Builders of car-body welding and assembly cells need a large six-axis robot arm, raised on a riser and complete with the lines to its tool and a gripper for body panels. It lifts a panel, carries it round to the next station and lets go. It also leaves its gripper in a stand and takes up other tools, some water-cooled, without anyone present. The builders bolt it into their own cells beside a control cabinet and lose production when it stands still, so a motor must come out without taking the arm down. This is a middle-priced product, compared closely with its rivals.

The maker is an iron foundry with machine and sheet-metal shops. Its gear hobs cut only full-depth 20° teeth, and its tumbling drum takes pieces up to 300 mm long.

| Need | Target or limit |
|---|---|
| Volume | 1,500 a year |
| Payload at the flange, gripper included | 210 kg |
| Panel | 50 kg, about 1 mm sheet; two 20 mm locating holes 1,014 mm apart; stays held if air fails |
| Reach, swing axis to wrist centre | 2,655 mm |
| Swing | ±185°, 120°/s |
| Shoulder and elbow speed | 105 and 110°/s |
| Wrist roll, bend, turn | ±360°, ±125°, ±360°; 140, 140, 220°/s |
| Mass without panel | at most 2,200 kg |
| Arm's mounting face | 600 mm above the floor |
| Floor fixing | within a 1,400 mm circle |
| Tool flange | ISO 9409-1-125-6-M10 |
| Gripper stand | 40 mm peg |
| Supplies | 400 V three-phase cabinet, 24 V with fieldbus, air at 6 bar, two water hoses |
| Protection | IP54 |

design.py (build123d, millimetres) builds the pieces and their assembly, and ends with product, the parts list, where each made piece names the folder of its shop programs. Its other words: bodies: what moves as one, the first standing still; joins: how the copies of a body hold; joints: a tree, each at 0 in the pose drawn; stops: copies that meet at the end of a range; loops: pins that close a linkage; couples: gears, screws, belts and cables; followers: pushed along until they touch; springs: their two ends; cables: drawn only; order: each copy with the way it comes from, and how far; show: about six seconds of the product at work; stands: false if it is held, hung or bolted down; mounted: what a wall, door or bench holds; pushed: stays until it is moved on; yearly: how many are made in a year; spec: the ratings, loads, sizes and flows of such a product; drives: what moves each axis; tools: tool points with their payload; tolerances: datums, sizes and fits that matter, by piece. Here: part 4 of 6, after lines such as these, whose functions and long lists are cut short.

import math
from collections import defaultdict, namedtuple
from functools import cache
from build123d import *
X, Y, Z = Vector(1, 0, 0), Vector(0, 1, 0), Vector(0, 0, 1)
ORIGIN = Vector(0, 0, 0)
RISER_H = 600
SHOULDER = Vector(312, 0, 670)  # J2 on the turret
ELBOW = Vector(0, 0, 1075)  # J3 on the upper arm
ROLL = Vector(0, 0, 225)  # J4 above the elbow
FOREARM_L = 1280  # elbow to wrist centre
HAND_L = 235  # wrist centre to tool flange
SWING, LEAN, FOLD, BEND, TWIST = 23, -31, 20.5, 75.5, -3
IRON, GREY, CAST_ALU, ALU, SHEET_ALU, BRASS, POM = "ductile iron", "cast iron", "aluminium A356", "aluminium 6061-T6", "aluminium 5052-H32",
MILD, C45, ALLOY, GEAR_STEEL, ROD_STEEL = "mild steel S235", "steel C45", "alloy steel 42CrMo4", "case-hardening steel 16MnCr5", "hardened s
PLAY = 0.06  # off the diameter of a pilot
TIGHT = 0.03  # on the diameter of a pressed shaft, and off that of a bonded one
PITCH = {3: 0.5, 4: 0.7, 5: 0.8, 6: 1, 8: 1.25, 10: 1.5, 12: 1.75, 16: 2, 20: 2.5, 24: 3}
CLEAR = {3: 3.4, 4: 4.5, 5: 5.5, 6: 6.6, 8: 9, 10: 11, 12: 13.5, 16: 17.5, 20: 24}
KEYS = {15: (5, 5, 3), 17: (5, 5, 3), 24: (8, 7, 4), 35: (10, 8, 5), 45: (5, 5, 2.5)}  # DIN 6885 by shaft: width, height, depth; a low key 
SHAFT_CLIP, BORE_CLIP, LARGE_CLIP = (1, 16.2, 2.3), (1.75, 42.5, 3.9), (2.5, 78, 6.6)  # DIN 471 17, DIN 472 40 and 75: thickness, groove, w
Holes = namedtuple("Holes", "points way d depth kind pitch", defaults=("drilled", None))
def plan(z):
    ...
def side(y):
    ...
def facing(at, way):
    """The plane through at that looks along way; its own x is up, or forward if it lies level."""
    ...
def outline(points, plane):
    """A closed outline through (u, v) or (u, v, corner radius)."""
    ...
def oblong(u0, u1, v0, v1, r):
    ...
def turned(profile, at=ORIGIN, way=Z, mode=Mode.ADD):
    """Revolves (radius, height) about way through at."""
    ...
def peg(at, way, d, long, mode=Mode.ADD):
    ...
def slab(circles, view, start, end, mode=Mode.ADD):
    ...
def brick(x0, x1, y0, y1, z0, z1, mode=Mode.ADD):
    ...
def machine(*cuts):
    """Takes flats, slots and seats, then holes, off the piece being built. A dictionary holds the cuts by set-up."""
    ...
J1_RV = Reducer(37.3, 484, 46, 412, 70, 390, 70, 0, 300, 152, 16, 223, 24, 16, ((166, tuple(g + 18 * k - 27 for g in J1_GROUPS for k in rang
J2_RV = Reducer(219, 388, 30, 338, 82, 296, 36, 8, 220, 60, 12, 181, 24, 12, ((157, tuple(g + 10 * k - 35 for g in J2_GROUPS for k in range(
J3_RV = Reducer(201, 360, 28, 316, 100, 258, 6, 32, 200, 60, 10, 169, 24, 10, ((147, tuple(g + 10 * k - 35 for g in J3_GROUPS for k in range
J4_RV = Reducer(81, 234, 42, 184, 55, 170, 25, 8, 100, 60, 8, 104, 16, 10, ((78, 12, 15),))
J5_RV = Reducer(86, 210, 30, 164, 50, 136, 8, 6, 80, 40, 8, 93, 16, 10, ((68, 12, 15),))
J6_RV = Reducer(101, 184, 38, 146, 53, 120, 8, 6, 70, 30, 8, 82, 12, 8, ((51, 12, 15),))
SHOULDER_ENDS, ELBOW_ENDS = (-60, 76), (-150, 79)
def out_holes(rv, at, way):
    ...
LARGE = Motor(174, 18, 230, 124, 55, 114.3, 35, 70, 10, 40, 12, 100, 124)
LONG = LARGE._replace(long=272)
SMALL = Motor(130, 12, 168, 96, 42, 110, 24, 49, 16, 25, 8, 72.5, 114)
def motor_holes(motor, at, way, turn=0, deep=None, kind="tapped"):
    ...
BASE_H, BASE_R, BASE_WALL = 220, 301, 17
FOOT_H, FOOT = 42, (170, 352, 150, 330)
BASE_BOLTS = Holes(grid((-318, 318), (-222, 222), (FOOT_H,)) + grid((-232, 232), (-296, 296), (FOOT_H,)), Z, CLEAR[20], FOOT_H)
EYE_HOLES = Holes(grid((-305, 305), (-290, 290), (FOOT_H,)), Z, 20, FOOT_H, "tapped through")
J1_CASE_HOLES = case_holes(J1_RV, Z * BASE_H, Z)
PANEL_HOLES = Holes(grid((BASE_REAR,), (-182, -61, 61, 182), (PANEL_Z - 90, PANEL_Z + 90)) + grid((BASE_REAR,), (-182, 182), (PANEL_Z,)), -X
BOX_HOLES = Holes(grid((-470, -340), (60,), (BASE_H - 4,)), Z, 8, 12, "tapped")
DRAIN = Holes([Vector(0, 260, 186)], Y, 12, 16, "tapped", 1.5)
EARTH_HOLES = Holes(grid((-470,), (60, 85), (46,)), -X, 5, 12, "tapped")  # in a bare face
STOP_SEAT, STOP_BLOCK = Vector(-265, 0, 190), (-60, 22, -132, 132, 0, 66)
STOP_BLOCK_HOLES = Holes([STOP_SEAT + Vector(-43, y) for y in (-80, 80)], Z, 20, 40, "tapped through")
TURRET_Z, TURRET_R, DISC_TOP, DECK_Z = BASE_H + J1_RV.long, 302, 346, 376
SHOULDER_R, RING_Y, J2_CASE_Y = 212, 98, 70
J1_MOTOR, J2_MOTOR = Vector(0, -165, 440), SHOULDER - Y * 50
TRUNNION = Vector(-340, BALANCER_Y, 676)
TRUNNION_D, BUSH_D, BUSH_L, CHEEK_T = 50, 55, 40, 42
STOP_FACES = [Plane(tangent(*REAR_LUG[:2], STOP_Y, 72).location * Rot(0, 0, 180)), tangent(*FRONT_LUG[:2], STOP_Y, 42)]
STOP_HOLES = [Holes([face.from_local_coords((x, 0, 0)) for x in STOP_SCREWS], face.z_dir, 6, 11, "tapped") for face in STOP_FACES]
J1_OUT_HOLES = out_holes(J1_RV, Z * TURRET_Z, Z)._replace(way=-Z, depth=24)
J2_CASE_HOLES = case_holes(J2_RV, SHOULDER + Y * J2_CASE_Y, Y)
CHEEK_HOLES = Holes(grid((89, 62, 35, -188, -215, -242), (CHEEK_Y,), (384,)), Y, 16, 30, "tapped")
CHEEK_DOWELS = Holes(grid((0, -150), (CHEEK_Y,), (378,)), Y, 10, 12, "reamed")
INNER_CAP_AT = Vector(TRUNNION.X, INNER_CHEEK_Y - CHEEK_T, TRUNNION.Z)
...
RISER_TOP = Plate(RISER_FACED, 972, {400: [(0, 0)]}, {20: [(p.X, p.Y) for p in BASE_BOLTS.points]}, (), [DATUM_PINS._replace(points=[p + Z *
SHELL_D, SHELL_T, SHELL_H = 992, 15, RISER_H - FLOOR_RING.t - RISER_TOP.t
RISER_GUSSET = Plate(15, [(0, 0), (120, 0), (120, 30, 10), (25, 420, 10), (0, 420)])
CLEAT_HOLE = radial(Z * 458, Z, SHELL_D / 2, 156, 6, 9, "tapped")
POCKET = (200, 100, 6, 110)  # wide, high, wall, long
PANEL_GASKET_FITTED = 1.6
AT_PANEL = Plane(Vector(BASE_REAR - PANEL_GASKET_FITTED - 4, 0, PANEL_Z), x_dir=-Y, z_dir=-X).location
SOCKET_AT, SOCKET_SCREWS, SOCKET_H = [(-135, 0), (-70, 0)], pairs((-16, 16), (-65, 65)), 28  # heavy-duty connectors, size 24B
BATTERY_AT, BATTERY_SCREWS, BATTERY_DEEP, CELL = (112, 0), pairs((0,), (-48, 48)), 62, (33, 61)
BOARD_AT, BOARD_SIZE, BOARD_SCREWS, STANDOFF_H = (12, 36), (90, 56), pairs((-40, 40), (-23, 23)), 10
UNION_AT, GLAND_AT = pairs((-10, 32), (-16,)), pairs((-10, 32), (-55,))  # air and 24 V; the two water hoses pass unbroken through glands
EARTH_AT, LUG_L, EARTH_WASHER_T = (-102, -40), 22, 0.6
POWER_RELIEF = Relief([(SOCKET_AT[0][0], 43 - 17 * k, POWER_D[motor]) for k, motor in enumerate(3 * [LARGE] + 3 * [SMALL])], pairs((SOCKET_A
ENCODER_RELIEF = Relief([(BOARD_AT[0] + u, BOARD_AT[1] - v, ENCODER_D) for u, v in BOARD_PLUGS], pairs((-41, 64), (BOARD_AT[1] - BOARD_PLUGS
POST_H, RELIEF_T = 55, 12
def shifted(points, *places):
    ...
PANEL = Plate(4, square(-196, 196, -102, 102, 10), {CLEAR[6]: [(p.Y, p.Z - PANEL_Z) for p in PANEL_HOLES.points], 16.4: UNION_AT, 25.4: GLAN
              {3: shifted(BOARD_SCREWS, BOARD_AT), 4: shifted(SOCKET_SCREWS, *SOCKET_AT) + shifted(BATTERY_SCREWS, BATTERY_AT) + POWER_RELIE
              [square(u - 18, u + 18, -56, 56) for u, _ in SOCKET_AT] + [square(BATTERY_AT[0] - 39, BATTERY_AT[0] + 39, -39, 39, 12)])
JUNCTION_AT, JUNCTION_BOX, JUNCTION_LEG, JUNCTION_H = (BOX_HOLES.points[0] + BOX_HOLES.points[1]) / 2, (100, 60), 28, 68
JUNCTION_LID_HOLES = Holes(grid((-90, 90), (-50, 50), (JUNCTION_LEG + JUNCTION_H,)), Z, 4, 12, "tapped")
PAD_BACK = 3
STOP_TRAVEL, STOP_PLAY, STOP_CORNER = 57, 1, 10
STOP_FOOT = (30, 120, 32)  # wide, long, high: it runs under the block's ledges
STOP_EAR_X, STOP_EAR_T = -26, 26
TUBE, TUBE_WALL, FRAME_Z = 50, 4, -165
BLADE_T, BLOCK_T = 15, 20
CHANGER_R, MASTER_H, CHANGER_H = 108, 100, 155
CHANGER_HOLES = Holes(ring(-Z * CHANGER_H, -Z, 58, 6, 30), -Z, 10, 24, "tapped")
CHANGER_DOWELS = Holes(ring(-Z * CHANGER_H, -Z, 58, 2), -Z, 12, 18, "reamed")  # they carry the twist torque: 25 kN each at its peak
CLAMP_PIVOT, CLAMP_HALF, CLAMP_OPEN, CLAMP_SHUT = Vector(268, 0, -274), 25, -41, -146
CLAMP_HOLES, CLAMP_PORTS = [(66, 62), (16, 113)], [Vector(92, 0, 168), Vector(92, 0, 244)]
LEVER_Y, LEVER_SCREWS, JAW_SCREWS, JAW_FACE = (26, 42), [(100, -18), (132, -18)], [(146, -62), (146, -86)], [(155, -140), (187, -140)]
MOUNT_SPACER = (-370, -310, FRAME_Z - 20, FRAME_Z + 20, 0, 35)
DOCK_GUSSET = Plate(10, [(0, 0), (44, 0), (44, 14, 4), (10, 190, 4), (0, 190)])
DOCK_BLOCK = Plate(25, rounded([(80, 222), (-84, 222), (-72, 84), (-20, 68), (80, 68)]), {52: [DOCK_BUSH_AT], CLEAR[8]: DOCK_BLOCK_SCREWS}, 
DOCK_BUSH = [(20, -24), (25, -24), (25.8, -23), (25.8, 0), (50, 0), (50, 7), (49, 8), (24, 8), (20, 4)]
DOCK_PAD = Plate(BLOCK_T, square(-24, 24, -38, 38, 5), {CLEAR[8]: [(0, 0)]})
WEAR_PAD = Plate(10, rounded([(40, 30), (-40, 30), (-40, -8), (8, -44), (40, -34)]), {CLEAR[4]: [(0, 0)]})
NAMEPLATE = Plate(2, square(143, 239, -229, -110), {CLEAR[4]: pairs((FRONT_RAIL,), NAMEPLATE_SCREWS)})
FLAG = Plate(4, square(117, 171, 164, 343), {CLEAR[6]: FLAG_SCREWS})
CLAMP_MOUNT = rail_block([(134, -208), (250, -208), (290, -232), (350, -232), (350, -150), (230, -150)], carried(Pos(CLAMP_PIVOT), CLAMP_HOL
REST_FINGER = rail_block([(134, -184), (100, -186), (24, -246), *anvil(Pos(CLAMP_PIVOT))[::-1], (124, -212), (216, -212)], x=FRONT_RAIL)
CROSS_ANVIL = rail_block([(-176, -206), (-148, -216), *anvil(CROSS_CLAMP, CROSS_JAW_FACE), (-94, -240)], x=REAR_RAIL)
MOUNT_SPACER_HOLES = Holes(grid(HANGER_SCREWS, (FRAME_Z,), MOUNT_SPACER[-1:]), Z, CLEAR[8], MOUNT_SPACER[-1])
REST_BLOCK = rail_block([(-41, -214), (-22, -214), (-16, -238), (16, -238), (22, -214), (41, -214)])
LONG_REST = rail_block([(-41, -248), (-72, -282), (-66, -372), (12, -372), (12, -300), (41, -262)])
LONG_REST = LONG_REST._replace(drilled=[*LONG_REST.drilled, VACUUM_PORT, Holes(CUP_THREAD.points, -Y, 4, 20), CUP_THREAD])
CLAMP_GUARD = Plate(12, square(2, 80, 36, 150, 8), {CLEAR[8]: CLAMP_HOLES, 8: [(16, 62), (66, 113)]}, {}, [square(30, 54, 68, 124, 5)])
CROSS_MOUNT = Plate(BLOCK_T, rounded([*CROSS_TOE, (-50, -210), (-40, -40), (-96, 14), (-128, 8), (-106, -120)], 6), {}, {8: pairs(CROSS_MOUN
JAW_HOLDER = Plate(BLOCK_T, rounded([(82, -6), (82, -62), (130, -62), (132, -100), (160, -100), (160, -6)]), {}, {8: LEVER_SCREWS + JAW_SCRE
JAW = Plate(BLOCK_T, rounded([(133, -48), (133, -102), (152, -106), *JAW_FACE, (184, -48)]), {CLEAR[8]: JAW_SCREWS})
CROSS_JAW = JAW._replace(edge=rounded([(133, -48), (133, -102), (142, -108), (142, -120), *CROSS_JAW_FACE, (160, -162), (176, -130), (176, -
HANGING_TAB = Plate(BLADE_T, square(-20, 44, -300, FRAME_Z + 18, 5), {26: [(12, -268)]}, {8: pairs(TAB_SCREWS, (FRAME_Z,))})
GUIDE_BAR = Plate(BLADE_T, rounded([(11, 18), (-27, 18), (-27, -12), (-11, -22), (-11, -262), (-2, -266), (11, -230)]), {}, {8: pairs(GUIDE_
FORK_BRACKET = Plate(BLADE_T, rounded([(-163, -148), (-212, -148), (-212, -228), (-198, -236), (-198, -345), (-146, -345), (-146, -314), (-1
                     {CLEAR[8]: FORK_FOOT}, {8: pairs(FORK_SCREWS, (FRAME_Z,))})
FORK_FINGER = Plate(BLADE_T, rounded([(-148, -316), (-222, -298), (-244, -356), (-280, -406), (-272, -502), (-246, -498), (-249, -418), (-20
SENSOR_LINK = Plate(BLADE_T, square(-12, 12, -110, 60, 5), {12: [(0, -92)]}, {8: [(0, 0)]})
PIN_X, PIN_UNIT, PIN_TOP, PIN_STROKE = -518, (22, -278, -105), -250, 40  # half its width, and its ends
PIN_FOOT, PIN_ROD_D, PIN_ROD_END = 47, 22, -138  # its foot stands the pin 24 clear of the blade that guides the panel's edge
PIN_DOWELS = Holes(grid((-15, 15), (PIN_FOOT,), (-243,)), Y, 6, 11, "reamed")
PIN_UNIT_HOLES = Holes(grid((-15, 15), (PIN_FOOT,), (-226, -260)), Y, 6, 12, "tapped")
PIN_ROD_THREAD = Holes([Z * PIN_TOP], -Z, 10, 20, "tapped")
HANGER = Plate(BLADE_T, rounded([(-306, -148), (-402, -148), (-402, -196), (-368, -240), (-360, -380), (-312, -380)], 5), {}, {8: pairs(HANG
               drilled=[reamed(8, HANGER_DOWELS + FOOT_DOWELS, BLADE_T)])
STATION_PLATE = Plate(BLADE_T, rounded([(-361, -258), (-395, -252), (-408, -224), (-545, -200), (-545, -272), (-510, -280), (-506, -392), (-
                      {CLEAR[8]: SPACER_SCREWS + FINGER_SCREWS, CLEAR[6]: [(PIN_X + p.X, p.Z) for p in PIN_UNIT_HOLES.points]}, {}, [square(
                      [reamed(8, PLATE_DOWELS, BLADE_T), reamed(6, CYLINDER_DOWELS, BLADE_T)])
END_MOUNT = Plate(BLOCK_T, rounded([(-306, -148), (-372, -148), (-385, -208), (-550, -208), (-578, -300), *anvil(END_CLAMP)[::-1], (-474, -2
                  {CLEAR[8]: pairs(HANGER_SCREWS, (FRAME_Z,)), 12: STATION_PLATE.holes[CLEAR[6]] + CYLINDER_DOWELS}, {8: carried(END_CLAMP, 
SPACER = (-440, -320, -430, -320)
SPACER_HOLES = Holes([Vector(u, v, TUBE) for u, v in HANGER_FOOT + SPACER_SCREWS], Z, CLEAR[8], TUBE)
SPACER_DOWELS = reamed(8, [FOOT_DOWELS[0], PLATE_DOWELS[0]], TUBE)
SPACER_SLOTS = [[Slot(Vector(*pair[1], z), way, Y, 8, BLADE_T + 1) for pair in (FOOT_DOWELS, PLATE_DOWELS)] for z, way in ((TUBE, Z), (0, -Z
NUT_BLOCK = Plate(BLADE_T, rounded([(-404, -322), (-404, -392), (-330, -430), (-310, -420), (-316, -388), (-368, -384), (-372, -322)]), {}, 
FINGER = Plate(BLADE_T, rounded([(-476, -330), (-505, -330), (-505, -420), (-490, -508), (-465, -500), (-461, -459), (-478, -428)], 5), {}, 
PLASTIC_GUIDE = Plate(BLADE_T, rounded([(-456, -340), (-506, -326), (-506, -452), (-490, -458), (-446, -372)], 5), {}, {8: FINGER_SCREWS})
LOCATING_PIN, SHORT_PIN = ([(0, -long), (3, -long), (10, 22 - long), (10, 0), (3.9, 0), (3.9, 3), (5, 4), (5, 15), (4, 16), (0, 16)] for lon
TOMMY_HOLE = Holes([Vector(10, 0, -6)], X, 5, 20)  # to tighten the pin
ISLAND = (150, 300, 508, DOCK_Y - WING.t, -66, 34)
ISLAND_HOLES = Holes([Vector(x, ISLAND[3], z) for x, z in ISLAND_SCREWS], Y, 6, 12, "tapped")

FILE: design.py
def make_dock_gusset():
    return cut_plate(DOCK_GUSSET)


def make_dock_block():
    return cut_plate(DOCK_BLOCK)


def make_dock_pad():
    return cut_plate(DOCK_PAD)


def make_wear_pad():
    return cut_plate(WEAR_PAD)


def make_nameplate():
    return cut_plate(NAMEPLATE)


def make_flag():
    return cut_plate(FLAG)


def make_clamp_mount():
    return cut_plate(CLAMP_MOUNT)


def make_rest_finger():
    return cut_plate(REST_FINGER)


def make_rest_block():
    return cut_plate(REST_BLOCK)


def make_long_rest():
    return cut_plate(LONG_REST)


def make_clamp_guard():
    return cut_plate(CLAMP_GUARD)


def make_cross_mount():
    return cut_plate(CROSS_MOUNT)


def make_end_mount():
    return cut_plate(END_MOUNT)


def make_jaw_holder():
    return cut_plate(JAW_HOLDER)


def make_jaw():
    return cut_plate(JAW)


def make_cross_jaw():
    return cut_plate(CROSS_JAW)


def make_hanging_tab():
    return cut_plate(HANGING_TAB)


def make_guide_bar():
    return cut_plate(GUIDE_BAR)


def make_fork_bracket():
    return cut_plate(FORK_BRACKET)


def make_fork_finger():
    return cut_plate(FORK_FINGER)


def make_sensor_link():
    return cut_plate(SENSOR_LINK)


def make_hanger():
    return cut_plate(HANGER)


def make_station_plate():
    return cut_plate(STATION_PLATE)


def make_nut_block():
    return cut_plate(NUT_BLOCK)


def make_finger():
    return cut_plate(FINGER)


def make_plastic_guide():
    return cut_plate(PLASTIC_GUIDE)


def make_dock_bush():
    return lathed(DOCK_BUSH, CAP_HOLES[0])


def make_cross_anvil():
    return cut_plate(CROSS_ANVIL)


def make_mount_spacer():
    with BuildPart() as block:
        brick(*MOUNT_SPACER)
        machine(MOUNT_SPACER_HOLES)
    return block.part


def make_station_spacer():
    with BuildPart() as spacer:
        brick(*SPACER, 0, TUBE)
        machine(SPACER_HOLES, SPACER_DOWELS, *SPACER_SLOTS[0], *SPACER_SLOTS[1])
    return spacer.part


def make_locating_pin():
    return lathed(LOCATING_PIN, TOMMY_HOLE)


def make_short_pin():
    return lathed(SHORT_PIN, TOMMY_HOLE)


def make_tab_bush():
    """DIN 172 A"""
    return lathed([(8, -BLADE_T), (12.4, -BLADE_T), (12.9, 1 - BLADE_T), (12.9, 0), (15, 0), (15, 4), (10, 4), (8, 2)])

def make_changer_master():
    with BuildPart() as master:
        turned([(0, 6), (39, 6), (40 - PLAY / 2, 5), (40 - PLAY / 2, 0), (88, 0), (88, -20), (CHANGER_R, -22, 3), (CHANGER_R, -MASTER_H, 3), (42, -MASTER_H), (42, -40), (0, -40)])
        slab(oblong(95, 225, -50, 50, 8), plan, 2 - MASTER_H, -24)  # module for air, water and signals
        screws = [p - Z * (FLANGE_T + MASTER_H) for p in TOOL_HOLES.points]
        machine(Holes(screws, -Z, 18, MASTER_H - 20), Holes(screws, -Z, CLEAR[10], MASTER_H), Holes([TOOL_DOWEL.points[0] - Z * FLANGE_T], Z, 10 + TIGHT, 14))
    return master.part


def make_changer_tool_side():
    with BuildPart() as plate:
        turned([(30, 30 - MASTER_H), (40, 30 - MASTER_H), (41.95, 26 - MASTER_H), (41.95, -MASTER_H), (CHANGER_R, -MASTER_H, 3), (CHANGER_R, -CHANGER_H, 3), (30, -CHANGER_H)])
        slab(oblong(95, 225, -50, 50, 8), plan, -MASTER_H - 34, -MASTER_H)
        machine(CHANGER_HOLES, CHANGER_DOWELS._replace(d=CHANGER_DOWELS.d + TIGHT))
    return plate.part


def make_valve_island():
    x0, x1, y0, y1, z0, z1 = ISLAND
    with BuildPart() as island:
        brick(*ISLAND)
        for k in range(7):
            brick(x0 + 4 + 18 * k, x0 + 20 + 18 * k, y0 + 4, y1 - 14, z1, z1 + 62)
        for z in (z1 - 24, z0 + 24):  # silencers
            turned([(0, 0), (11, 0), (11, 14), (17, 14), (17, 26), (15, 26), (15, 94), (17, 94), (17, 104), (0, 104)], Vector(x1, y0 + 36, z), X)
        machine(ISLAND_HOLES)
    return island.part


def make_clamp_body():
    with BuildPart() as body:
        extrude(outline([(-22, -30, 14), (50, -45, 14), (78, 20, 10), (78, 150), (-22, 150)], side(CLAMP_HALF)), 2 * CLAMP_HALF, dir=-Y)
        slab(oblong(18, 76, -22, 22, 12), plan, 150, 246)
        slab(oblong(16, 78, -24, 24, 5), plan, 234, 258)
        for port in CLAMP_PORTS:
            peg(port, -X, 14, 20)
        machine(Holes([Y * CLAMP_HALF], Y, 22.1, 2 * CLAMP_HALF), Holes([Vector(u, CLAMP_HALF, v) for u, v in CLAMP_HOLES], Y, CLEAR[8], 2 * CLAMP_HALF))
    return body.part


def make_clamp_lever():
    with BuildPart() as lever:
        extrude(outline(rounded([(-24, 22), (-24, -32), (148, -32), (148, -5), (42, -5), (20, 22)], 8), side(LEVER_Y[1])), LEVER_Y[1] - LEVER_Y[0], dir=-Y)
        peg(-Y * CLAMP_HALF, Y, 22, CLAMP_HALF + LEVER_Y[0])
        machine(Holes([Vector(u, LEVER_Y[1], v) for u, v in LEVER_SCREWS], Y, CLEAR[8], LEVER_Y[1] - LEVER_Y[0]))
    return lever.part


def make_pin_cylinder():
    half, z0, z1 = PIN_UNIT
    with BuildPart() as body:
        slab(oblong(-half, half, -half, PIN_FOOT, 3), plan, z0, z0 + 70)
        slab(oblong(2 - half, half - 2, 2 - half, half - 2, 8), plan, z0 + 70, z1)
        for x in (-10, 10):
            peg(Vector(x, 0, z1), Z, 13, 16)
        peg(Z * z0, Z, PIN_ROD_D + 0.1, PIN_ROD_END - z0, Mode.SUBTRACT)
        machine(PIN_UNIT_HOLES, PIN_DOWELS)
    return body.part


def make_pin_rod():
    return lathed(sleeve(0, PIN_ROD_D, PIN_TOP, PIN_ROD_END, 0.5), PIN_ROD_THREAD)


def make_tube_fitting():
    """M5, for 6 mm tube"""
    return lathed([(1.2, -4), (2.5, -4), (2.5, 0), (5, 0), (5, 16), (3, 16), (3, 4), (1.2, 4)])


def make_suction_cup():
    return lathed([(2, 7), (5, 7), (5, 0), (9, 0), (9, -22), (19, -28), (11, -35), (20, -44), (18, -44), (9, -35), (16, -28), (2, -22)])


# Where the links stand
AT_BASE = Pos(0, 0, RISER_H) * Rot(0, 0, 180)
AT_TURRET = AT_BASE * Rot(0, 0, SWING)
AT_ARM = AT_TURRET * Pos(SHOULDER) * Rot(0, LEAN, 0)
AT_BARREL = AT_TURRET * Pos(TRUNNION) * Rot(0, -math.degrees(math.atan2(PULL.Z, PULL.X)), 0)
AT_FOREARM = AT_ARM * Pos(ELBOW) * Rot(0, FOLD, 0)
AT_WRIST = AT_FOREARM * Pos(ROLL + X * FOREARM_L)
AT_HAND = AT_WRIST * Rot(0, BEND, 0)
AT_TOOL = AT_HAND * Pos(X * HAND_L) * Rot(TWIST, -90, 0)
FRAMES = {"base": AT_BASE, "turret": AT_TURRET, "upper arm": AT_ARM, "barrel": AT_BARREL, "forearm": AT_FOREARM, "conduit": AT_FOREARM, "wrist": AT_WRIST, "hand": AT_HAND, "tool": AT_TOOL}

YELLOW, DARK_GREY, OFF_WHITE, TEAL, ORANGE = "#f0c400 paint", "#4a4b4d paint", "#dcdccf paint", "#5f9a9a paint", "#d8480f paint"
BLACK, BLACK_PAINT, BLACK_PLASTIC, LIGHT_GREY = "blackened steel", "#161616 paint", "#161616 plastic", "#8d9094 paint"
SCREW_LENGTHS = (6, 8, 10, 12, 16, *range(20, 70, 5), *range(70, 170, 10))
PIECES, PLACES, BODIES, JOINS, JOINTS, STOPS, COUPLES, DRIVES, MOTOR_AT = {}, defaultdict(list), defaultdict(list), [], [], [], [], [], {}


def on(at, way, turn=0):
    """The place at at with its z along way."""
    return facing(at, way).location * Rot(0, 0, turn)


def spot(frame, point):
    return [round(v, 4) for v in (frame * Pos(point)).position]


def heading(frame, way):
    return [round(v, 8) for v in ((frame * Pos(way)).position - frame.position).normalized()]


def threads(*sets, male=False):
    return [{"male": male, "d": h.d, "pitch": h.pitch or PITCH[h.d], "from": spot(Pos(), p), "to": spot(Pos(), p - h.way * h.depth)} for h in sets for p in h.points]


def stud(d, long, pitch=None, way=Z):
    return threads(Holes([ORIGIN], way, d, long, pitch=pitch), male=True)


def made(name, material, finish="steel", **words):
    PIECES[name] = {"folder": name.lower().replace(" ", "_"), "material": material, "finish": finish, **words}
    return name


def bought(name, what, finish="steel", grams=None, **words):
    PIECES[name] = {"bought": what, "finish": finish, **({"grams": grams} if grams else {}), **words}
    return name


def join(kind, copy, *others):
    JOINS.extend([copy, other, kind] for other in others)
    return copy


def couple(follows, drive, ratio, *between, **words):
    COUPLES.append({"follows": follows, "drive": drive, "ratio": ratio, "between": list(between), **words})


def in_mesh(toward, wheel, pinion, turn=0):
    """The turn of a pinion that stands at the angle toward from its wheel."""
    return toward + 180 + (180 + (toward - turn) * wheel.teeth) / pinion.teeth


class Bench:
    """Steps of assembly, told in the frame of one body."""

    def __init__(self, body, place=Pos(), steps=None):
        self.body, self.frame, self.steps = body, FRAMES[body] * place, [] if steps is None else steps

    def copy(self, name, place=Pos(), body=None):
        PLACES[name].append(self.frame * place)
        BODIES[body or self.body].append(f"{name}-{len(PLACES[name])}")
        return BODIES[body or self.body][-1]

    def put(self, copies, *moves, **words):
        """The moves lead from their place outward."""
        if len(moves) == 1 and not words:
            words = {"from": heading(self.frame, moves[0]), "travel": round(moves[0].length)}
        elif moves:
            words["path"] = [[round(v * move.length, 5) for v in heading(self.frame, move)] for move in moves]
        self.steps.append({"put": copies, **words})
        return copies

    def fit(self, name, place=Pos(), *moves, body=None):
        return self.put([self.copy(name, place, body)], *moves)[0]

    def several(self, name, places, *moves, body=None):
        return self.put([self.copy(name, place, body) for place in places], *moves)

    def take(self, name, group, *moves, **words):
        self.steps.append({"group": name, "steps": group.steps})
        self.put(["@" + name], *moves, **words)

    def screws(self, holes, grip, body=None, aside=()):
        """Socket screws of class 12.9 through grip into these tapped holes, with a threadlocker that also seals."""
        room = grip + holes.depth + (-1.5 * PITCH[holes.d] if holes.kind == "tapped" else 2 * (holes.depth < 8))
        long = max(n for n in SCREW_LENGTHS if n <= room)
        name = bought(f"Screw M{holes.d}x{long}", f"ISO4762 M{holes.d}x{long}", BLACK)
        return self.several(name, [on(p + holes.way * grip, holes.way) for p in holes.points], holes.way * (long + 5), *aside, body=body)

    def screws_in_turn(self, holes, grip):
        for p in holes.points:
            self.screws(holes._replace(points=[p]), grip)

    def o_ring(self, bore, at, way, body=None):
        self.fit(bought(f"O-ring {bore}", f"ORING {bore}x{CORD}", "black rubber"), on(at + way * (CORD_GROOVE[1] / 2), way), way * 60, body=body)

    def seal_carrier(self, rv, flange, way, body):
        self.o_ring(rv.pilot_d + 4, flange + way * (rv.long - CORD_GROOVE[1]), way, body)

    def dowels(self, holes, long, seat, hard=False):
        size = f"{holes.d}x{long}"
        name = bought(f"Dowel {size}", f"hardened dowel pin ISO 8734 {size}", grams=round(0.0061 * holes.d ** 2 * long)) if hard else bought(f"Dowel {size}", f"ISO2338 {size}")
        for copy in self.several(name, [on(p - holes.way * (long / 2), holes.way) for p in holes.points], holes.way * max(30, long + 2)):
            join("press", copy, seat)

    def flush_dowels(self, holes, long, seat, hard=False):
        self.dowels(holes._replace(points=[p - holes.way * (long / 2) for p in holes.points]), long, seat, hard)

    def bearing(self, size, place, move, turns_with, stands_with=None, aside=()):
        bore, d, wide, grams = BEARINGS[size]
        kind = f"cylindrical roller bearing {size}" if size == ROLLER_BEARING else f"sealed deep-groove ball bearing {size}-2RS"
        what = f"BEARING {size}" if size == OPEN_BEARING else f"{kind}, {bore} x {d} x {wide}"
        return self.put([self.copy(bought(f"Bearing {size} {part} ring", what, grams=round(grams * share)), place, body) for part, share, body in (("inner", 0.3, turns_with), ("outer", 0.7, stands_with))], move, *aside)

    def key(self, shaft, place, long, *moves, body=None):
        lift = Vector(heading(place, X)) * 4
        self.fit(bought(f"Key 5x{long}", f"parallel key DIN6885 A 5 x 5 x {long}, steel C45", grams=round(0.18 * long, 1)), place * on(X * (shaft / 2 - KEYS[shaft][2]), X), lift, *moves, body=body)

    def joint(self, name, parent, at, way, moves=None, kind="hinge", **words):
        JOINTS.append({"name": name, "type": kind, "on": parent, "moves": moves or name, "at": spot(self.frame, at), "axis": heading(self.frame, way), **words})

    def reducer(self, axis, place, carrier_on, turn, *others):
        """Its case is on this body, and its carrier is turned with the next."""
        rv, grams = AXES[axis].reducer, AXES[axis].grams
        _, rear, head, _, _ = reducer_rooms(rv)
        tapped = threads(*case_ports(rv), *[motor_holes(LARGE, -Z * rv.spigot_l, -Z)] * (rv is J3_RV))
        case = reducer_part(axis, "case", grams[0], BLACK, **({"threads": tapped} if tapped else {}))
        carrier = reducer_part(axis, "carrier", grams[1], BLACK, **({} if rv is J1_RV else {"threads": threads(out_holes(rv, Z * rv.long, Z))}))
        rings = [self.copy(reducer_part(axis, "main bearing", round(rv.spigot_d * 1.7, -1)), place * Pos(0, 0, z)) for z in (rear, head - MAIN_BEARING - 1)]
        return [self.copy(case, place), self.copy(carrier, place * Rot(0, 0, turn), carrier_on), *rings, *others]

    def motor(self, axis, at, way, turn, shaft_turn, rotor=None):
        motor = AXES[axis].motor
        size, what, grams = MOTORS[motor]
        parts = [("case", BLACK_PAINT), ("stator", "copper"), ("brake", "steel"), ("encoder", "#c4161c plastic")]
        fixed = [self.copy(bought(f"{size} motor {part}", what, finish, g), on(at, way, turn)) for (part, finish), g in zip(parts, grams)]
        shaft = self.copy(bought(f"{size} motor rotor", what, "steel", grams[-1], threads=threads(shaft_end_thread(motor))), on(at, way, shaft_turn), rotor or f"{axis} rotor")
        rated, peak = (round(torque * AXES[axis].reducer.ratio * AXES[axis].spur * EFFICIENCY, -1) for torque in TORQUE[motor])
        # The twist motor turns with bend as well as with roll
        DRIVES.append({"joint": axis, "by": [fixed[0], shaft], "rated": rated, "peak": peak, "speed": AXES[axis].speed, "brake": True, **({"with": "roll"} if axis in ("bend", "twist") else {})})
        MOTOR_AT[axis] = self.body, on(at, way, turn)
        return [*fixed, shaft]

    def axis(self, name, parent, moves, at, way):
        self.joint(name, parent, at, way, moves, range=[end - AXES[name].pose for end in AXES[name].ends])


Drive = namedtuple("Drive", "reducer grams motor spur speed ends pose")
AXES = {"swing": Drive(J1_RV, (25000, 86000, 4800), LARGE, CENTRE_GEAR.teeth / SWING_PINION.teeth, 120, (-185, 185), SWING),
        "shoulder": Drive(J2_RV, (21000, 50000, 3100), LONG, 1, 105, SHOULDER_ENDS, LEAN),
        "elbow": Drive(J3_RV, (28000, 28000, 1350), LARGE, 1, 110, ELBOW_ENDS, FOLD),
        "roll": Drive(J4_RV, (7500, 8500, 750), SMALL, ROLL_WHEEL.teeth / WRIST_PINION.teeth, 140, (-360, 360), 0),
        "bend": Drive(J5_RV, (4800, 5400, 550), SMALL, BEND_WHEEL.teeth / WRIST_PINION.teeth, 140, (-125, 125), BEND),
        "twist": Drive(J6_RV, (4400, 4300, 330), SMALL, 1, 220, (-360, 360), TWIST)}
# Rated and peak. A motor holds its rated torque for good at low speed; an axis's top speed is for the short, fast part of a move
TORQUE, EFFICIENCY = {LARGE: (30, 90), LONG: (40, 90), SMALL: (12, 36)}, 0.8
MOTORS = {LARGE: ("Large", "AC servo motor 400 V 5 kW, 30 N m, 4000 rpm, with 90 V brake and absolute encoder", (7000, 12000, 3600, 600, 5800)),
          LONG: ("Long", "AC servo motor 400 V 5.5 kW, 40 N m, 4000 rpm, with 90 V brake and absolute encoder", (7800, 15200, 3600, 600, 7000)),
          SMALL: ("Small", "AC servo motor 400 V 2.5 kW, 12 N m, 4000 rpm, with 90 V brake and absolute encoder", (3000, 4000, 2000, 400, 2600))}


def reducer_part(axis, part, grams, finish="steel", **words):
    rv = AXES[axis].reducer
    return bought(f"{axis.title()} reducer {part}", f"two-stage cycloidal reducer, {rv.flange_d} mm, {rv.ratio}:1", finish, grams, **words)


def input_gear(axis, **words):
    couple(f"{axis} rotor" if axis in ("shoulder", "elbow") else f"{axis} input", axis, AXES[axis].reducer.ratio, f"{axis.title()} reducer input-1", f"{axis.title()} reducer carrier-1", unit=True)
    return reducer_part(axis, "input", AXES[axis].grams[2], **words)


def pinion_on_motor(bench, name, gear, motor, face, way, place, body):
    """The pinion goes against the shaft's collar, under a washer and a screw."""
    end = face - way * (motor.collar + gear.long)
    pinion = bench.fit(made(name, GEAR_STEEL), place, -way * 80, body=body)
    bench.fit(made("End washer", MILD, BLACK), on(end, -way), -way * 20, body=body)
    bench.screws(Holes([face - way * motor.shaft_l], -way, END_SCREW, 20, "tapped"), motor.collar + gear.long - motor.shaft_l + END_WASHER.t, body)
    return pinion


def direct_motor(bench, axis, face, turn):
    """A large motor with the reducer's input gear on its shaft, from the robot's right."""
    rotor, unit = f"{axis} rotor", Bench(bench.body)
    unit.put(unit.motor(axis, face, -Y, turn, 0))
    unit.fit(input_gear(axis), on(face + Y * LARGE.collar, Y), Y * 80, body=rotor)
    unit.screws(Holes([face + Y * LARGE.shaft_l], Y, END_SCREW, 20, "tapped"), 13, rotor)
    unit.steps[-1]["travel"] = 200
    bench.o_ring(LARGE.ring_d, face, -Y)
    bench.take(f"{axis} motor", unit, -Y * 320)
    bench.screws(motor_holes(LARGE, face, -Y), LARGE.flange_t)
    bench.joint(rotor, bench.body, face, Y)


def seal(bore, d, wide):
    return bought(f"Shaft seal {bore}", f"rotary shaft seal {bore} x {d} x {wide}, type A, nbr", "black rubber", round(bore * 0.5), material="rubber NBR")


def sealing_ring(bore, d, wide):
    return bought(f"Sealing ring {bore}", f"rotary shaft seal {bore} x {d} x {wide}, low section, type G, nbr", "black rubber", round(bore * 0.1, 1), material="rubber NBR")


def bush(bore, d):
    return bought(f"Bush {bore}", f"wrapped composite bush {bore} x {d} x {BUSH_L}", "bronze", round(0.24 * (d * d - bore * bore)))


NIPPLE = bought("Grease nipple", "grease nipple M10x1, DIN 71412 A, straight", "zinc steel", 6, threads=stud(10, 5.5, 1))
PLUG = bought("Screw plug", "screw plug DIN908 M12x1.5, steel, hexagon socket 6", BLACK, 13, threads=stud(12, 12, 1.5))


def close_ports(bench, rv, place):
    case = Bench(bench.body, place, bench.steps)
    for port in case_ports(rv):
        case.fit(NIPPLE if port is ELBOW_NIPPLE else PLUG, on(port.points[0], port.way), port.way * 25)


def build_riser(bench):
    """MAG fillet welds."""
    foot = FLOOR_RING.t - RISER_H
    floor = bench.fit(made("Floor ring", MILD, OFF_WHITE), Pos(0, 0, -RISER_H))
    shell = join("weld", bench.fit(made("Riser shell", MILD, OFF_WHITE), Pos(0, 0, foot), Z * 50), floor)
    for gusset in bench.several(made("Riser gusset", MILD, OFF_WHITE), [Rot(0, 0, 22.5 + 45 * k) * Pos(SHELL_D / 2, 0, foot) * side(RISER_GUSSET.t / 2).location for k in range(8)], Z * 600):
        join("weld", gusset, floor, shell)
    top = join("weld", bench.fit(made("Riser top", MILD, OFF_WHITE), Pos(0, 0, -RISER_TOP.t), Z * 50), shell)
    bench.dowels(DATUM_PINS, 60, top, hard=True)
    wall = Bench("base", Pos(0, 0, foot), bench.steps)
    wall.fit(bought("Cable cleat", "screw-on mount for cable ties", "#85878a plastic", 12, material="PA6"), on(CLEAT_HOLE.points[0], CLEAT_HOLE.way), CLEAT_HOLE.way * 150)
    wall.screws(CLEAT_HOLE, 5)


def build_swing_stop(base):
    """The pin slides in grease, and stays where the dog leaves it. To change it after a crash, the junction box is lifted and the block's two screws, which stand outside the turret's rim, are undone;
    with the swing at -27 degrees, block and pin are then drawn out sideways through the gap in that rim."""
    stop = Bench("base", Pos(STOP_SEAT), base.steps)
    pin = stop.fit(made("Stop pin", ALLOY, BLACK), Pos(0, -STOP_TRAVEL, 0), Z * 80, body="stop pin")
    block = stop.fit(made("Stop block", C45, BLACK), Pos(), Z * 140)
    base.screws(STOP_BLOCK_HOLES, STOP_EAR_T)
    stop.joint("stop pin", "base", Vector(0, -STOP_TRAVEL, STOP_FOOT[2] / 2), Y, kind="slide", range=[0, 2 * STOP_TRAVEL])
    STOPS.extend({"joint": "stop pin", "at": end, "between": [pin, block]} for end in JOINTS[-1]["range"])


def build_swing(bench):
    """The turret is bedded in flange sealant and bolted on from below, before the base goes on the riser. In service it lifts off with its reducer."""
    base = Bench("base")
    turret = Bench("turret", steps=base.steps)
    base.fit(made("Base", GREY, DARK_GREY))
    build_swing_stop(base)
    box = Bench("base", Pos(JUNCTION_AT), base.steps)
    box.fit(bought("Junction box", "junction box 200 x 120, on a bracket with spacers", LIGHT_GREY, 950, material="aluminium A380", threads=threads(JUNCTION_LID_HOLES)), Pos(), Z * 40)
    base.screws(BOX_HOLES, JUNCTION_LEG + 3)
    box.fit(bought("Junction lid", "lid of the junction box", LIGHT_GREY, 350, material="aluminium A380"), Pos(), Z * 20)
    box.screws(JUNCTION_LID_HOLES, 15)
    base.o_ring(J1_RV.spigot_d + 16, Z * BASE_H, Z)
    unit = base.reducer("swing", Pos(0, 0, BASE_H), "turret", SWING, turret.copy(input_gear("swing", threads=threads(CENTRE_GEAR_HOLES)), Pos(0, 0, CENTRE_GEAR_Z), "swing input"))
    base.put(unit, Z * 100)
    base.screws(J1_CASE_HOLES, J1_RV.flange_t)
    wheel = turret.fit(made("Centre gear", GEAR_STEEL), Pos(0, 0, CENTRE_GEAR_Z), Z * 30, body="swing input")
    turret.screws(CENTRE_GEAR_HOLES._replace(points=[p + Z * CENTRE_GEAR_Z for p in CENTRE_GEAR_HOLES.points]), CENTRE_GEAR.long, "swing input")
    casting = turret.fit(made("Turret", IRON, YELLOW), Pos(), Z * 80)
    turret.screws(J1_OUT_HOLES, J1_RV.long + J1_RV.spigot_l)
    under = Pos(0, 0, BASE_H - J1_RV.spigot_l)
    tube = join("glue", turret.fit(made("Cable tube", MILD, BLACK), under, -Z * 390), casting)  # retaining compound
    grommet = bought("Cable seal", "split sealing insert for nine cables and hoses, for a 102 bore", "black rubber", 125, material="rubber EPDM")
    join("press", turret.fit(grommet, Pos(0, 0, DECK_Z - 2 - CABLE_SEAL_T), Z * 40), tube)
    join("press", turret.fit(seal(*J1_SEAL), under, -Z * 170), unit[1])
    base.several(bought("Eye bolt", "eye bolt DIN580 M20, 1200 kg, steel C15E", "steel", 419, threads=stud(20, 30)), [on(p, Z, 20) for p in EYE_HOLES.points], Z * 40)
    base.fit(PLUG, on(DRAIN.points[0], Y), Y * 60)
    bench.take("base and turret", base, Z * 50)
    for p in BASE_BOLTS.points:
        bench.fit(bought("Base washer", "ISO7089 M20", BLACK), Pos(p), Z * 100)
        bench.screws(Holes([p - Z * FOOT_H], Z, 20, RISER_TOP.t, "tapped"), FOOT_H + 3)
        bench.steps[-1]["travel"] = 170
    bench.axis("swing", "base", "turret", Z * TURRET_Z, Z)

    turret, motor = Bench("turret", steps=bench.steps), Bench("turret")
    turn = in_mesh(270, CENTRE_GEAR, SWING_PINION)
    motor.put(motor.motor("swing", J1_MOTOR, Z, 180, turn))
    gear, place = Bench("turret"), on(Vector(0, J1_MOTOR.Y, CENTRE_GEAR_Z), Z, turn)
    pinion = gear.fit(made("Swing pinion", GEAR_STEEL), place, body="swing rotor")
    join("press", gear.bearing("6911", place * Pos(0, 0, PINION_JOURNAL), Z * 90, "swing rotor")[0], pinion)
    motor.take("swing pinion", gear, -Z * 80)
    motor.screws(Holes([J1_MOTOR - Z * LARGE.shaft_l], -Z, END_SCREW, 20, "tapped"), LARGE.collar + SWING_PINION.long - LARGE.shaft_l, "swing rotor")
    turret.o_ring(LARGE.ring_d, J1_MOTOR, Z)
    turret.take("swing motor", motor, Z * 180)
    turret.screws(motor_holes(LARGE, J1_MOTOR, Z), LARGE.flange_t)
    for holes in TURRET_NIPPLES:
        turret.fit(NIPPLE, on(holes.points[0], holes.way), holes.way * 20)
    turret.joint("swing input", "turret", Z * CENTRE_GEAR_Z, Z)
    turret.joint("swing rotor", "turret", J1_MOTOR, Z)
    couple("swing rotor", "swing input", -AXES["swing"].spur, pinion, wheel)


def build_base_fittings(bench):
    panel = Bench("base", AT_PANEL)

    def holes(points, at, d=4):
        return Holes([Vector(p) for p in shifted(points, *at)], Z, d, PANEL.t, "tapped through")

    panel.fit(made("Connector panel", MILD, DARK_GREY), Pos(0, 0, -PANEL.t))
    connector = "heavy-duty connector, size 24B, 500 V, IP65, with locking levers"
    panel.several(bought("Panel socket", connector, LIGHT_GREY, 380), [Pos(*p) for p in SOCKET_AT], Z * 30)
    panel.screws(holes(SOCKET_SCREWS, SOCKET_AT), 4)
    panel.several(bought("Bulkhead union", "bulkhead hose union M16x1.5", "brass", 60, threads=stud(16, 20, 1.5)), [Pos(*UNION_AT[0])], Z * 30)
    panel.fit(bought("Bulkhead connector", "panel feed-through M16x1.5 for 24 V and fieldbus", "brass", 60, threads=stud(16, 20, 1.5)), Pos(*UNION_AT[1]), Z * 30)
    nut = bought("Lock nut", "lock nut M16x1.5", "brass", 6, threads=threads(Holes([Z * 5], Z, 16, 5, pitch=1.5)))
    panel.several(nut, [on(Vector(*p, -PANEL.t), -Z) for p in UNION_AT], -Z * 30)
    panel.several(bought("Hose gland", "cable gland M25x1.5, IP68", "brass", 70, threads=stud(25, 20, 1.5)), [Pos(*p) for p in GLAND_AT], Z * 30)
    nut = bought("Gland nut", "lock nut M25x1.5", "brass", 12, threads=threads(Holes([Z * 5], Z, 25, 5, pitch=1.5)))
    panel.several(nut, [on(Vector(*p, -PANEL.t), -Z) for p in GLAND_AT], -Z * 30)
    panel.fit(bought("Battery box", "panel battery holder for 4 D cells, 6 V, IP65", BLACK_PLASTIC, 120, material="ABS"), Pos(*BATTERY_AT), Z * 70)
    panel.several(bought("Cell", "alkaline cell LR20, 1.5 V", "steel", 140), [Pos(u, v, 3 - CELL[1]) for u, v in shifted(pairs((-18, 18), (-18, 18)), BATTERY_AT)], Z * 70)
    panel.fit(bought("Battery lid", "lid of the battery holder", BLACK_PLASTIC, 35, material="ABS"), Pos(*BATTERY_AT, 3), Z * 20)
    panel.screws(holes(BATTERY_SCREWS, [BATTERY_AT]), 7)
    posts = [Vector(u, v, -PANEL.t) for u, v in shifted(BOARD_SCREWS, BOARD_AT)]
    standoff = bought("Standoff", "hexagon standoff M3 x 10, male and female", "brass", 2, threads=stud(3, 6) + threads(Holes([Z * STANDOFF_H], Z, 3, 7)))
    panel.several(standoff, [on(p, -Z) for p in posts], -Z * 20)
    panel.fit(made("Backup board", "FR4", "green"), on(Vector(*BOARD_AT, -PANEL.t - STANDOFF_H), -Z), -Z * 60)
    panel.screws(Holes([p - Z * STANDOFF_H for p in posts], -Z, 3, 7, "tapped"), 1.6)
    for place, points in ((bench, EARTH_HOLES), (panel, Holes([Vector(*EARTH_AT, -PANEL.t)], -Z, 5, PANEL.t, "tapped through"))):
        way, turn = points.way, 90 * (place is bench)
        place.several(bought("Earth washer", "serrated lock washer DIN 6798 A 5.3", "zinc steel", 0.3), [on(p, way) for p in points.points], way * 60)
        place.several(bought("Earth lug", "ring terminal DIN 46234 5-6, protective earth", "copper", 2), [on(p + way * EARTH_WASHER_T, way, turn) for p in points.points], way * 60)
        place.screws(points, EARTH_WASHER_T + 1)
    post = bought("Clamp post", f"hexagon standoff M4 x {POST_H}, male and female", "zinc steel", 22, threads=stud(4, PANEL.t) + threads(Holes([Z * POST_H], Z, 4, 10)))
    for name, relief in (("Power", POWER_RELIEF), ("Encoder", ENCODER_RELIEF)):
        feet = [Vector(u, v, -PANEL.t) for u, v in relief.posts]
        panel.several(post, [on(p, -Z) for p in feet], -Z * 70)
        panel.fit(bought(f"{name} cable clamp", f"split cord grip for six {name.lower()} cables", BLACK_PLASTIC, 30, material="PA6"), Pos(0, 0, -PANEL.t - POST_H - RELIEF_T), -Z * 30)
        panel.screws(Holes([p - Z * POST_H for p in feet], -Z, 4, 10, "tapped"), RELIEF_T)
    bench.fit(made("Panel gasket", "rubber NBR", "black rubber"), AT_PANEL * Pos(0, 0, -PANEL.t - PANEL_GASKET_FITTED), -X * 20)
    bench.take("connector panel", panel, -X * 100)
    bench.screws(PANEL_HOLES, PANEL.t + PANEL_GASKET_FITTED)
    bench.several(bought("Cable hood", connector, LIGHT_GREY, 520), [AT_PANEL * Pos(*p) for p in SOCKET_AT], -X * 40)

    wide, high, _, long = POCKET
    for place in (Pos(146, FOOT[3] + 5 + high / 2, 0), Pos(-142, FOOT[3] + 5, high / 2) * Rot(-90, 0, 0), Pos(150, -FOOT[3] - 5 - high / 2, 0)):
        join("rests", bench.fit(made("Fork pocket", MILD, BLACK_PAINT), place, Z * 50), "Riser top-1")


def build_shoulder(steps):
    turret, arm = Bench("turret", steps=steps), Bench("upper arm", steps=steps)
    face = SHOULDER + Y * J2_CASE_Y
    for seat, holes in zip(STOP_FACES, STOP_HOLES):
        turret.fit(bought("Stop pad", "stop buffer 76 x 40 x 12, polyurethane 95 Shore A on a steel back", BLACK_PLASTIC, 100), seat.location, seat.z_dir * 15)
        turret.screws(holes, PAD_BACK)
    turret.o_ring(J2_RV.spigot_d + 16, face, Y)
    turret.put(turret.reducer("shoulder", on(face, Y), "upper arm", LEAN), Y * 100)
    turret.screws(J2_CASE_HOLES, J2_RV.flange_t)
    turret.seal_carrier(J2_RV, face, Y, "upper arm")
    direct_motor(turret, "shoulder", J2_MOTOR, 90)
    arm.fit(made("Upper arm", IRON, YELLOW), Pos(), Y * 150)
    arm.screws(out_holes(J2_RV, Y * J2_OUT_Y, Y), J2_WEB)
    arm.fit(PLUG, on(ARM_PLUG.points[0], Y), Y * 100)
    arm.fit(PLUG, on(ELBOW_PLUG.points[0], Y), Y * 100)
    for seat, holes in zip(BUMPER_FACES, BUMPER_HOLES):
        arm.fit(bought("Elbow bumper", f"stop buffer {BUMPER_L} x {BUMPER_W} x {BUMPER_T}, polyurethane 95 Shore A on a steel back", BLACK_PLASTIC, 220), seat.location, seat.z_dir * 20)
        arm.screws(holes, PAD_BACK)
        arm.steps[-1]["travel"] += BUMPER_T
    for seat, holes in zip(CORE_WINDOWS, CORE_COVER_HOLES):
        arm.fit(made("Core cover", MILD, YELLOW), seat.location, seat.z_dir * 20)
        arm.screws(holes, CORE_COVER.t)
    turret.axis("shoulder", "turret", "upper arm", face, Y)

def build_balancer(steps):
    """The springs are shut in on a press, and the rod is jacked out to meet its pin. The eye is tightened on its stud to 450 N m, with threadlocker."""
    rod, barrel = Bench("barrel"), Bench("barrel")
    turret, arm = Bench("turret", steps=steps), Bench("upper arm", steps=steps)
    rod.fit(made("Piston rod", ROD_STEEL, "chrome"), on(X * PISTON_X, X), body="rod")
    rod.fit(made("Piston", MILD, BLACK), on(X * PISTON_X, X), -X * 30, body="rod")
    rod.screws(Holes([X * PISTON_X], -X, 20, ROD_THREADS[0].depth, "tapped"), PISTON_T - PISTON_SINK, "rod")
    barrel.fit(made("Barrel", IRON, YELLOW))
    barrel.take("piston and rod", rod, X * 400)
    for name, x in SPRING_X.items():
        barrel.fit(made(f"{name} spring", "spring steel", BLACK), on(X * x, X), X * 480)
    head = Bench("barrel", on(X * BARREL_FRONT, X))
    head.fit(made("Barrel head", MILD, YELLOW))
    guide = head.fit(made("Rod guide", C45, BLACK), Pos(), -Z * 60)
    head.screws(ROD_GUIDE_HOLES, ROD_GUIDE_FLANGE[1])
    for z, way in zip(ROD_BUSH_Z, (-Z, Z)):
        join("press", head.fit(bush(ROD_D, ROD_BUSH_D), Pos(0, 0, z), way * 50), guide)
    barrel.take("barrel head", head, X * 300)
    barrel.screws(HEAD_HOLES, HEAD_RIM)
    barrel.fit(bought("Rod stud", f"stud bolt DIN 976 M20x{STUD_L}, class 10.9, rolled thread", BLACK, 125, threads=stud(20, STUD_L)), on(X * (PISTON_X + ROD_L + 28), X), X * 40, body="rod")
    eye = barrel.fit(made("Rod eye", MILD, BLACK), Pos(PULL.length, 0, 0) * side(ROD_EYE.t / 2).location, X * 40, body="rod")
    join("press", barrel.fit(bush(PIN_D, ROD_BUSH_D), on(Vector(PULL.length, -20, 0), Y), Y * 50, body="rod"), eye)
    join("press", turret.fit(bush(TRUNNION_D, BUSH_D), on(INNER_CAP_AT + Y * 2, Y), Y * 50), "Turret-1")
    turret.take("balancer", barrel, Y * 42, Vector(-400, 0, 300), turn={"at": spot(AT_TURRET, TRUNNION), "axis": heading(AT_TURRET, Y), "angle": 13})
    arm.fit(made("Crank pin", ALLOY), on(Vector(CRANK.X, LUG_FACE - PIN_L, CRANK.Z), Y), Y * 120)
    arm.fit(made("Pin cap", MILD, BLACK), on(Vector(CRANK.X, LUG_FACE, CRANK.Z), Y), Y * 30)
    arm.screws(PIN_HOLES, PIN_CAP.t)
    arm.screws(CRANK_PIN_THREAD._replace(points=[Vector(CRANK.X, LUG_FACE, CRANK.Z)], way=Y), PIN_CAP.t)
    turret.dowels(CHEEK_DOWELS, 20, "Turret-1")
    cheek = turret.fit(made("Cheek", IRON, YELLOW), Pos(), Y * 60)
    turret.screws(CHEEK_HOLES, CHEEK_T)
    join("press", turret.fit(bush(TRUNNION_D, BUSH_D), on(OUTER_CAP_AT - Y * CHEEK_T, Y), Y * 50), cheek)
    for at, way in ((OUTER_CAP_AT, Y), (INNER_CAP_AT, -Y)):
        turret.fit(made("Trunnion cap", C45, BLACK), on(at, way), way * 20)
        turret.screws(cap_holes(at, way), CAP_T)
        turret.fit(NIPPLE, on(at + way * CAP_NIPPLE.depth, way), way * 20)
    turret.joint("barrel", "turret", TRUNNION, Y)
    barrel.joint("rod", "barrel", X * BARREL_FRONT, X, kind="slide", range=[-76, 146])


def build_elbow(steps):
    forearm, arm = Bench("forearm"), Bench("upper arm", steps=steps)
    forearm.fit(made("Forearm", CAST_ALU, YELLOW))
    forearm.o_ring(J3_RV.spigot_d + 16, Y * J3_CASE_Y, Y)
    forearm.put(forearm.reducer("elbow", on(Y * J3_CASE_Y, Y), "upper arm", -FOLD), Y * 40)
    forearm.screws(J3_CASE_HOLES, J3_RV.flange_t - J3_HEAD_SINK)
    close_ports(forearm, J3_RV, on(Y * J3_CASE_Y, Y))
    forearm.seal_carrier(J3_RV, Y * J3_CASE_Y, Y, "upper arm")
    direct_motor(forearm, "elbow", Y * (J3_CASE_Y - J3_RV.spigot_l), 90)
    arm.take("forearm", forearm, -Y * 120)
    arm.screws(out_holes(J3_RV, ELBOW + Y * J3_OUT_Y, Y), J3_WEB)
    arm.axis("elbow", "upper arm", "forearm", ELBOW + Y * J3_CASE_Y, Y)


def welded_tube(bench, name, place, move, body):
    lengths = Bench(bench.body)
    rear = lengths.fit(made(name, ALLOY), place, body=body)
    nose = join("weld", lengths.fit(made(f"{name} end", ALLOY), place, X * 40, body=body), rear)
    bench.take(f"welded {name.lower()}", lengths, move)
    return rear, nose


def build_roll(steps):
    forearm, tube_on = Bench("forearm", steps=steps), "roll input"

    def at(x):
        return on(ROLL + X * x, X)

    join("press", forearm.fit(seal(*J4_SEAL), on(ROLL + X * J4_SEAL_X, -X), -X * 100), "Forearm-1")
    inner, _ = forearm.bearing("6009", at(GEAR_WALL_X), -X * 100, tube_on)
    join("snap", forearm.fit(LARGE_CIRCLIP, at(GEAR_WALL_X - LARGE_CLIP[0]), -X * 100), "Forearm-1")
    tube, nose = welded_tube(forearm, "Roll tube", at(ROLL_TUBE.start), X * 1100, tube_on)
    join("press", tube, inner)
    for (x, long), way in zip(ROLL_TUBE.keys, (-X, X)):
        forearm.key(ROLL_TUBE.d, at(x), long, way * 80, body=tube_on)
    wheel = join("press", forearm.fit(made("Roll wheel", GEAR_STEEL), at(ROLL_WHEEL_X), -X * 80, body=tube_on), tube)
    join("press", forearm.fit(sealing_ring(*ROLL_TUBE_SEAL), on(ROLL + X * (ROLL_TUBE.start + MOUTH_L), -X), -X * 60, body=tube_on), tube)
    second = Bench("forearm")
    bend_wheel = second.fit(made("Bend wheel", GEAR_STEEL), at(BEND_WHEEL_X), body="bend tube")
    inner, outer = second.bearing("6909", at(ROLL_WHEEL_X), X * 20, "bend tube", tube_on)
    join("press", inner, bend_wheel)
    join("glue", outer, wheel)  # retaining compound
    forearm.take("bend wheel", second, -X * 70)
    forearm.o_ring(J4_RV.spigot_d + 16, ROLL + X * FOREARM_END, X)
    gear = join("glue", forearm.copy(input_gear("roll"), at(FOREARM_END), tube_on), nose)  # retaining compound; it stays on the tube when the reducer is drawn off
    lip = reducer_part("roll", "lip seal", 20, "black rubber", material="rubber NBR")
    seals = [forearm.copy(lip, at(FOREARM_END - J4_RV.spigot_l)), forearm.copy(lip, on(ROLL + X * (FOREARM_END + INPUT_SEAL_Z + INPUT_SEAL[2]), -X), "wrist")]
    forearm.put(forearm.reducer("roll", at(FOREARM_END), "wrist", 0, gear, *seals), X * 80)
    forearm.screws(J4_CASE_HOLES, J4_RV.flange_t)
    close_ports(forearm, J4_RV, at(FOREARM_END))
    forearm.seal_carrier(J4_RV, ROLL + X * FOREARM_END, X, "wrist")
    forearm.axis("roll", "forearm", "wrist", ROLL + X * FOREARM_END, X)
    forearm.joint(tube_on, "forearm", ROLL + X * GEAR_WALL_X, X)
    return wheel, bend_wheel


def cross_shaft(bench, x, turn, housing, body, *clip_moves):
    """Its mitre gear is held in place, and the shaft with its bearings is pressed through it."""
    shaft, place = Bench(bench.body), on(X * x, Y, turn)
    spindle = shaft.fit(made("Cross shaft", ALLOY), place, body=body)
    for y, way in ((CROSS_BEARING_Y, -Y), (CROSS_COLLAR[1], Y)):
        join("press", shaft.bearing("6203", place * Pos(0, 0, y), way * 70, body)[0], spindle)
    shaft.fit(made("Gear spacer", C45), place * Pos(0, 0, CLIP_Y), Y * 50, body=body)
    shaft.fit(made("Mitre spacer", C45), place * Pos(0, 0, TWIST_BEVEL.back), -Y * 50, body=body)
    for y in CROSS_KEYS:
        shaft.key(17, place * Pos(0, 0, y), SHORT_KEY, body=body)
    bench.take(body, shaft, Y * 120)
    join("snap", bench.fit(BORE_CIRCLIP, place * Pos(0, 0, CLIP_Y), Y * 60), housing)
    join("snap", bench.fit(SHAFT_CIRCLIP, place * Pos(0, 0, CROSS_CLIPS[0]), *clip_moves, body=body), spindle)
    return spindle, place


SHAFT_CIRCLIP = bought("Shaft circlip", "shaft circlip DIN 471 17 x 1, groove 16.2 x 1.1", BLACK, 1, material="spring steel", flexible=True)
BORE_CIRCLIP = bought("Bore circlip", "bore circlip DIN 472 40 x 1.75, groove 42.5 x 1.85", BLACK, 5, material="spring steel", flexible=True)
LARGE_CIRCLIP = bought("Large circlip", "bore circlip DIN 472 75 x 2.5, groove 78 x 2.65", BLACK, 22, material="spring steel", flexible=True)
HUB_CIRCLIP = bought("Hub circlip", "shaft circlip DIN 471 60 x 2, groove 57 x 2.15", BLACK, 13, material="spring steel", flexible=True)
HAND_CIRCLIP = bought("Hand circlip", "bore circlip, snap ring SB 95 x 2.5, groove 97 x 2.65", BLACK, 19, material="spring steel", flexible=True)
LARGE_MITRE = bought("Large mitre gear", "hardened and ground mitre gear, module 3, 28 teeth, splined 53 x 0.5 and counterbored 28", grams=440)
SMALL_MITRE = bought("Small mitre gear", "hardened and ground mitre gear, module 2.5, 20 teeth", grams=110)
SPINDLE_MITRE = bought("Twist mitre gear", "hardened and ground mitre gear, module 2.5, 20 teeth, bore 15", grams=115)
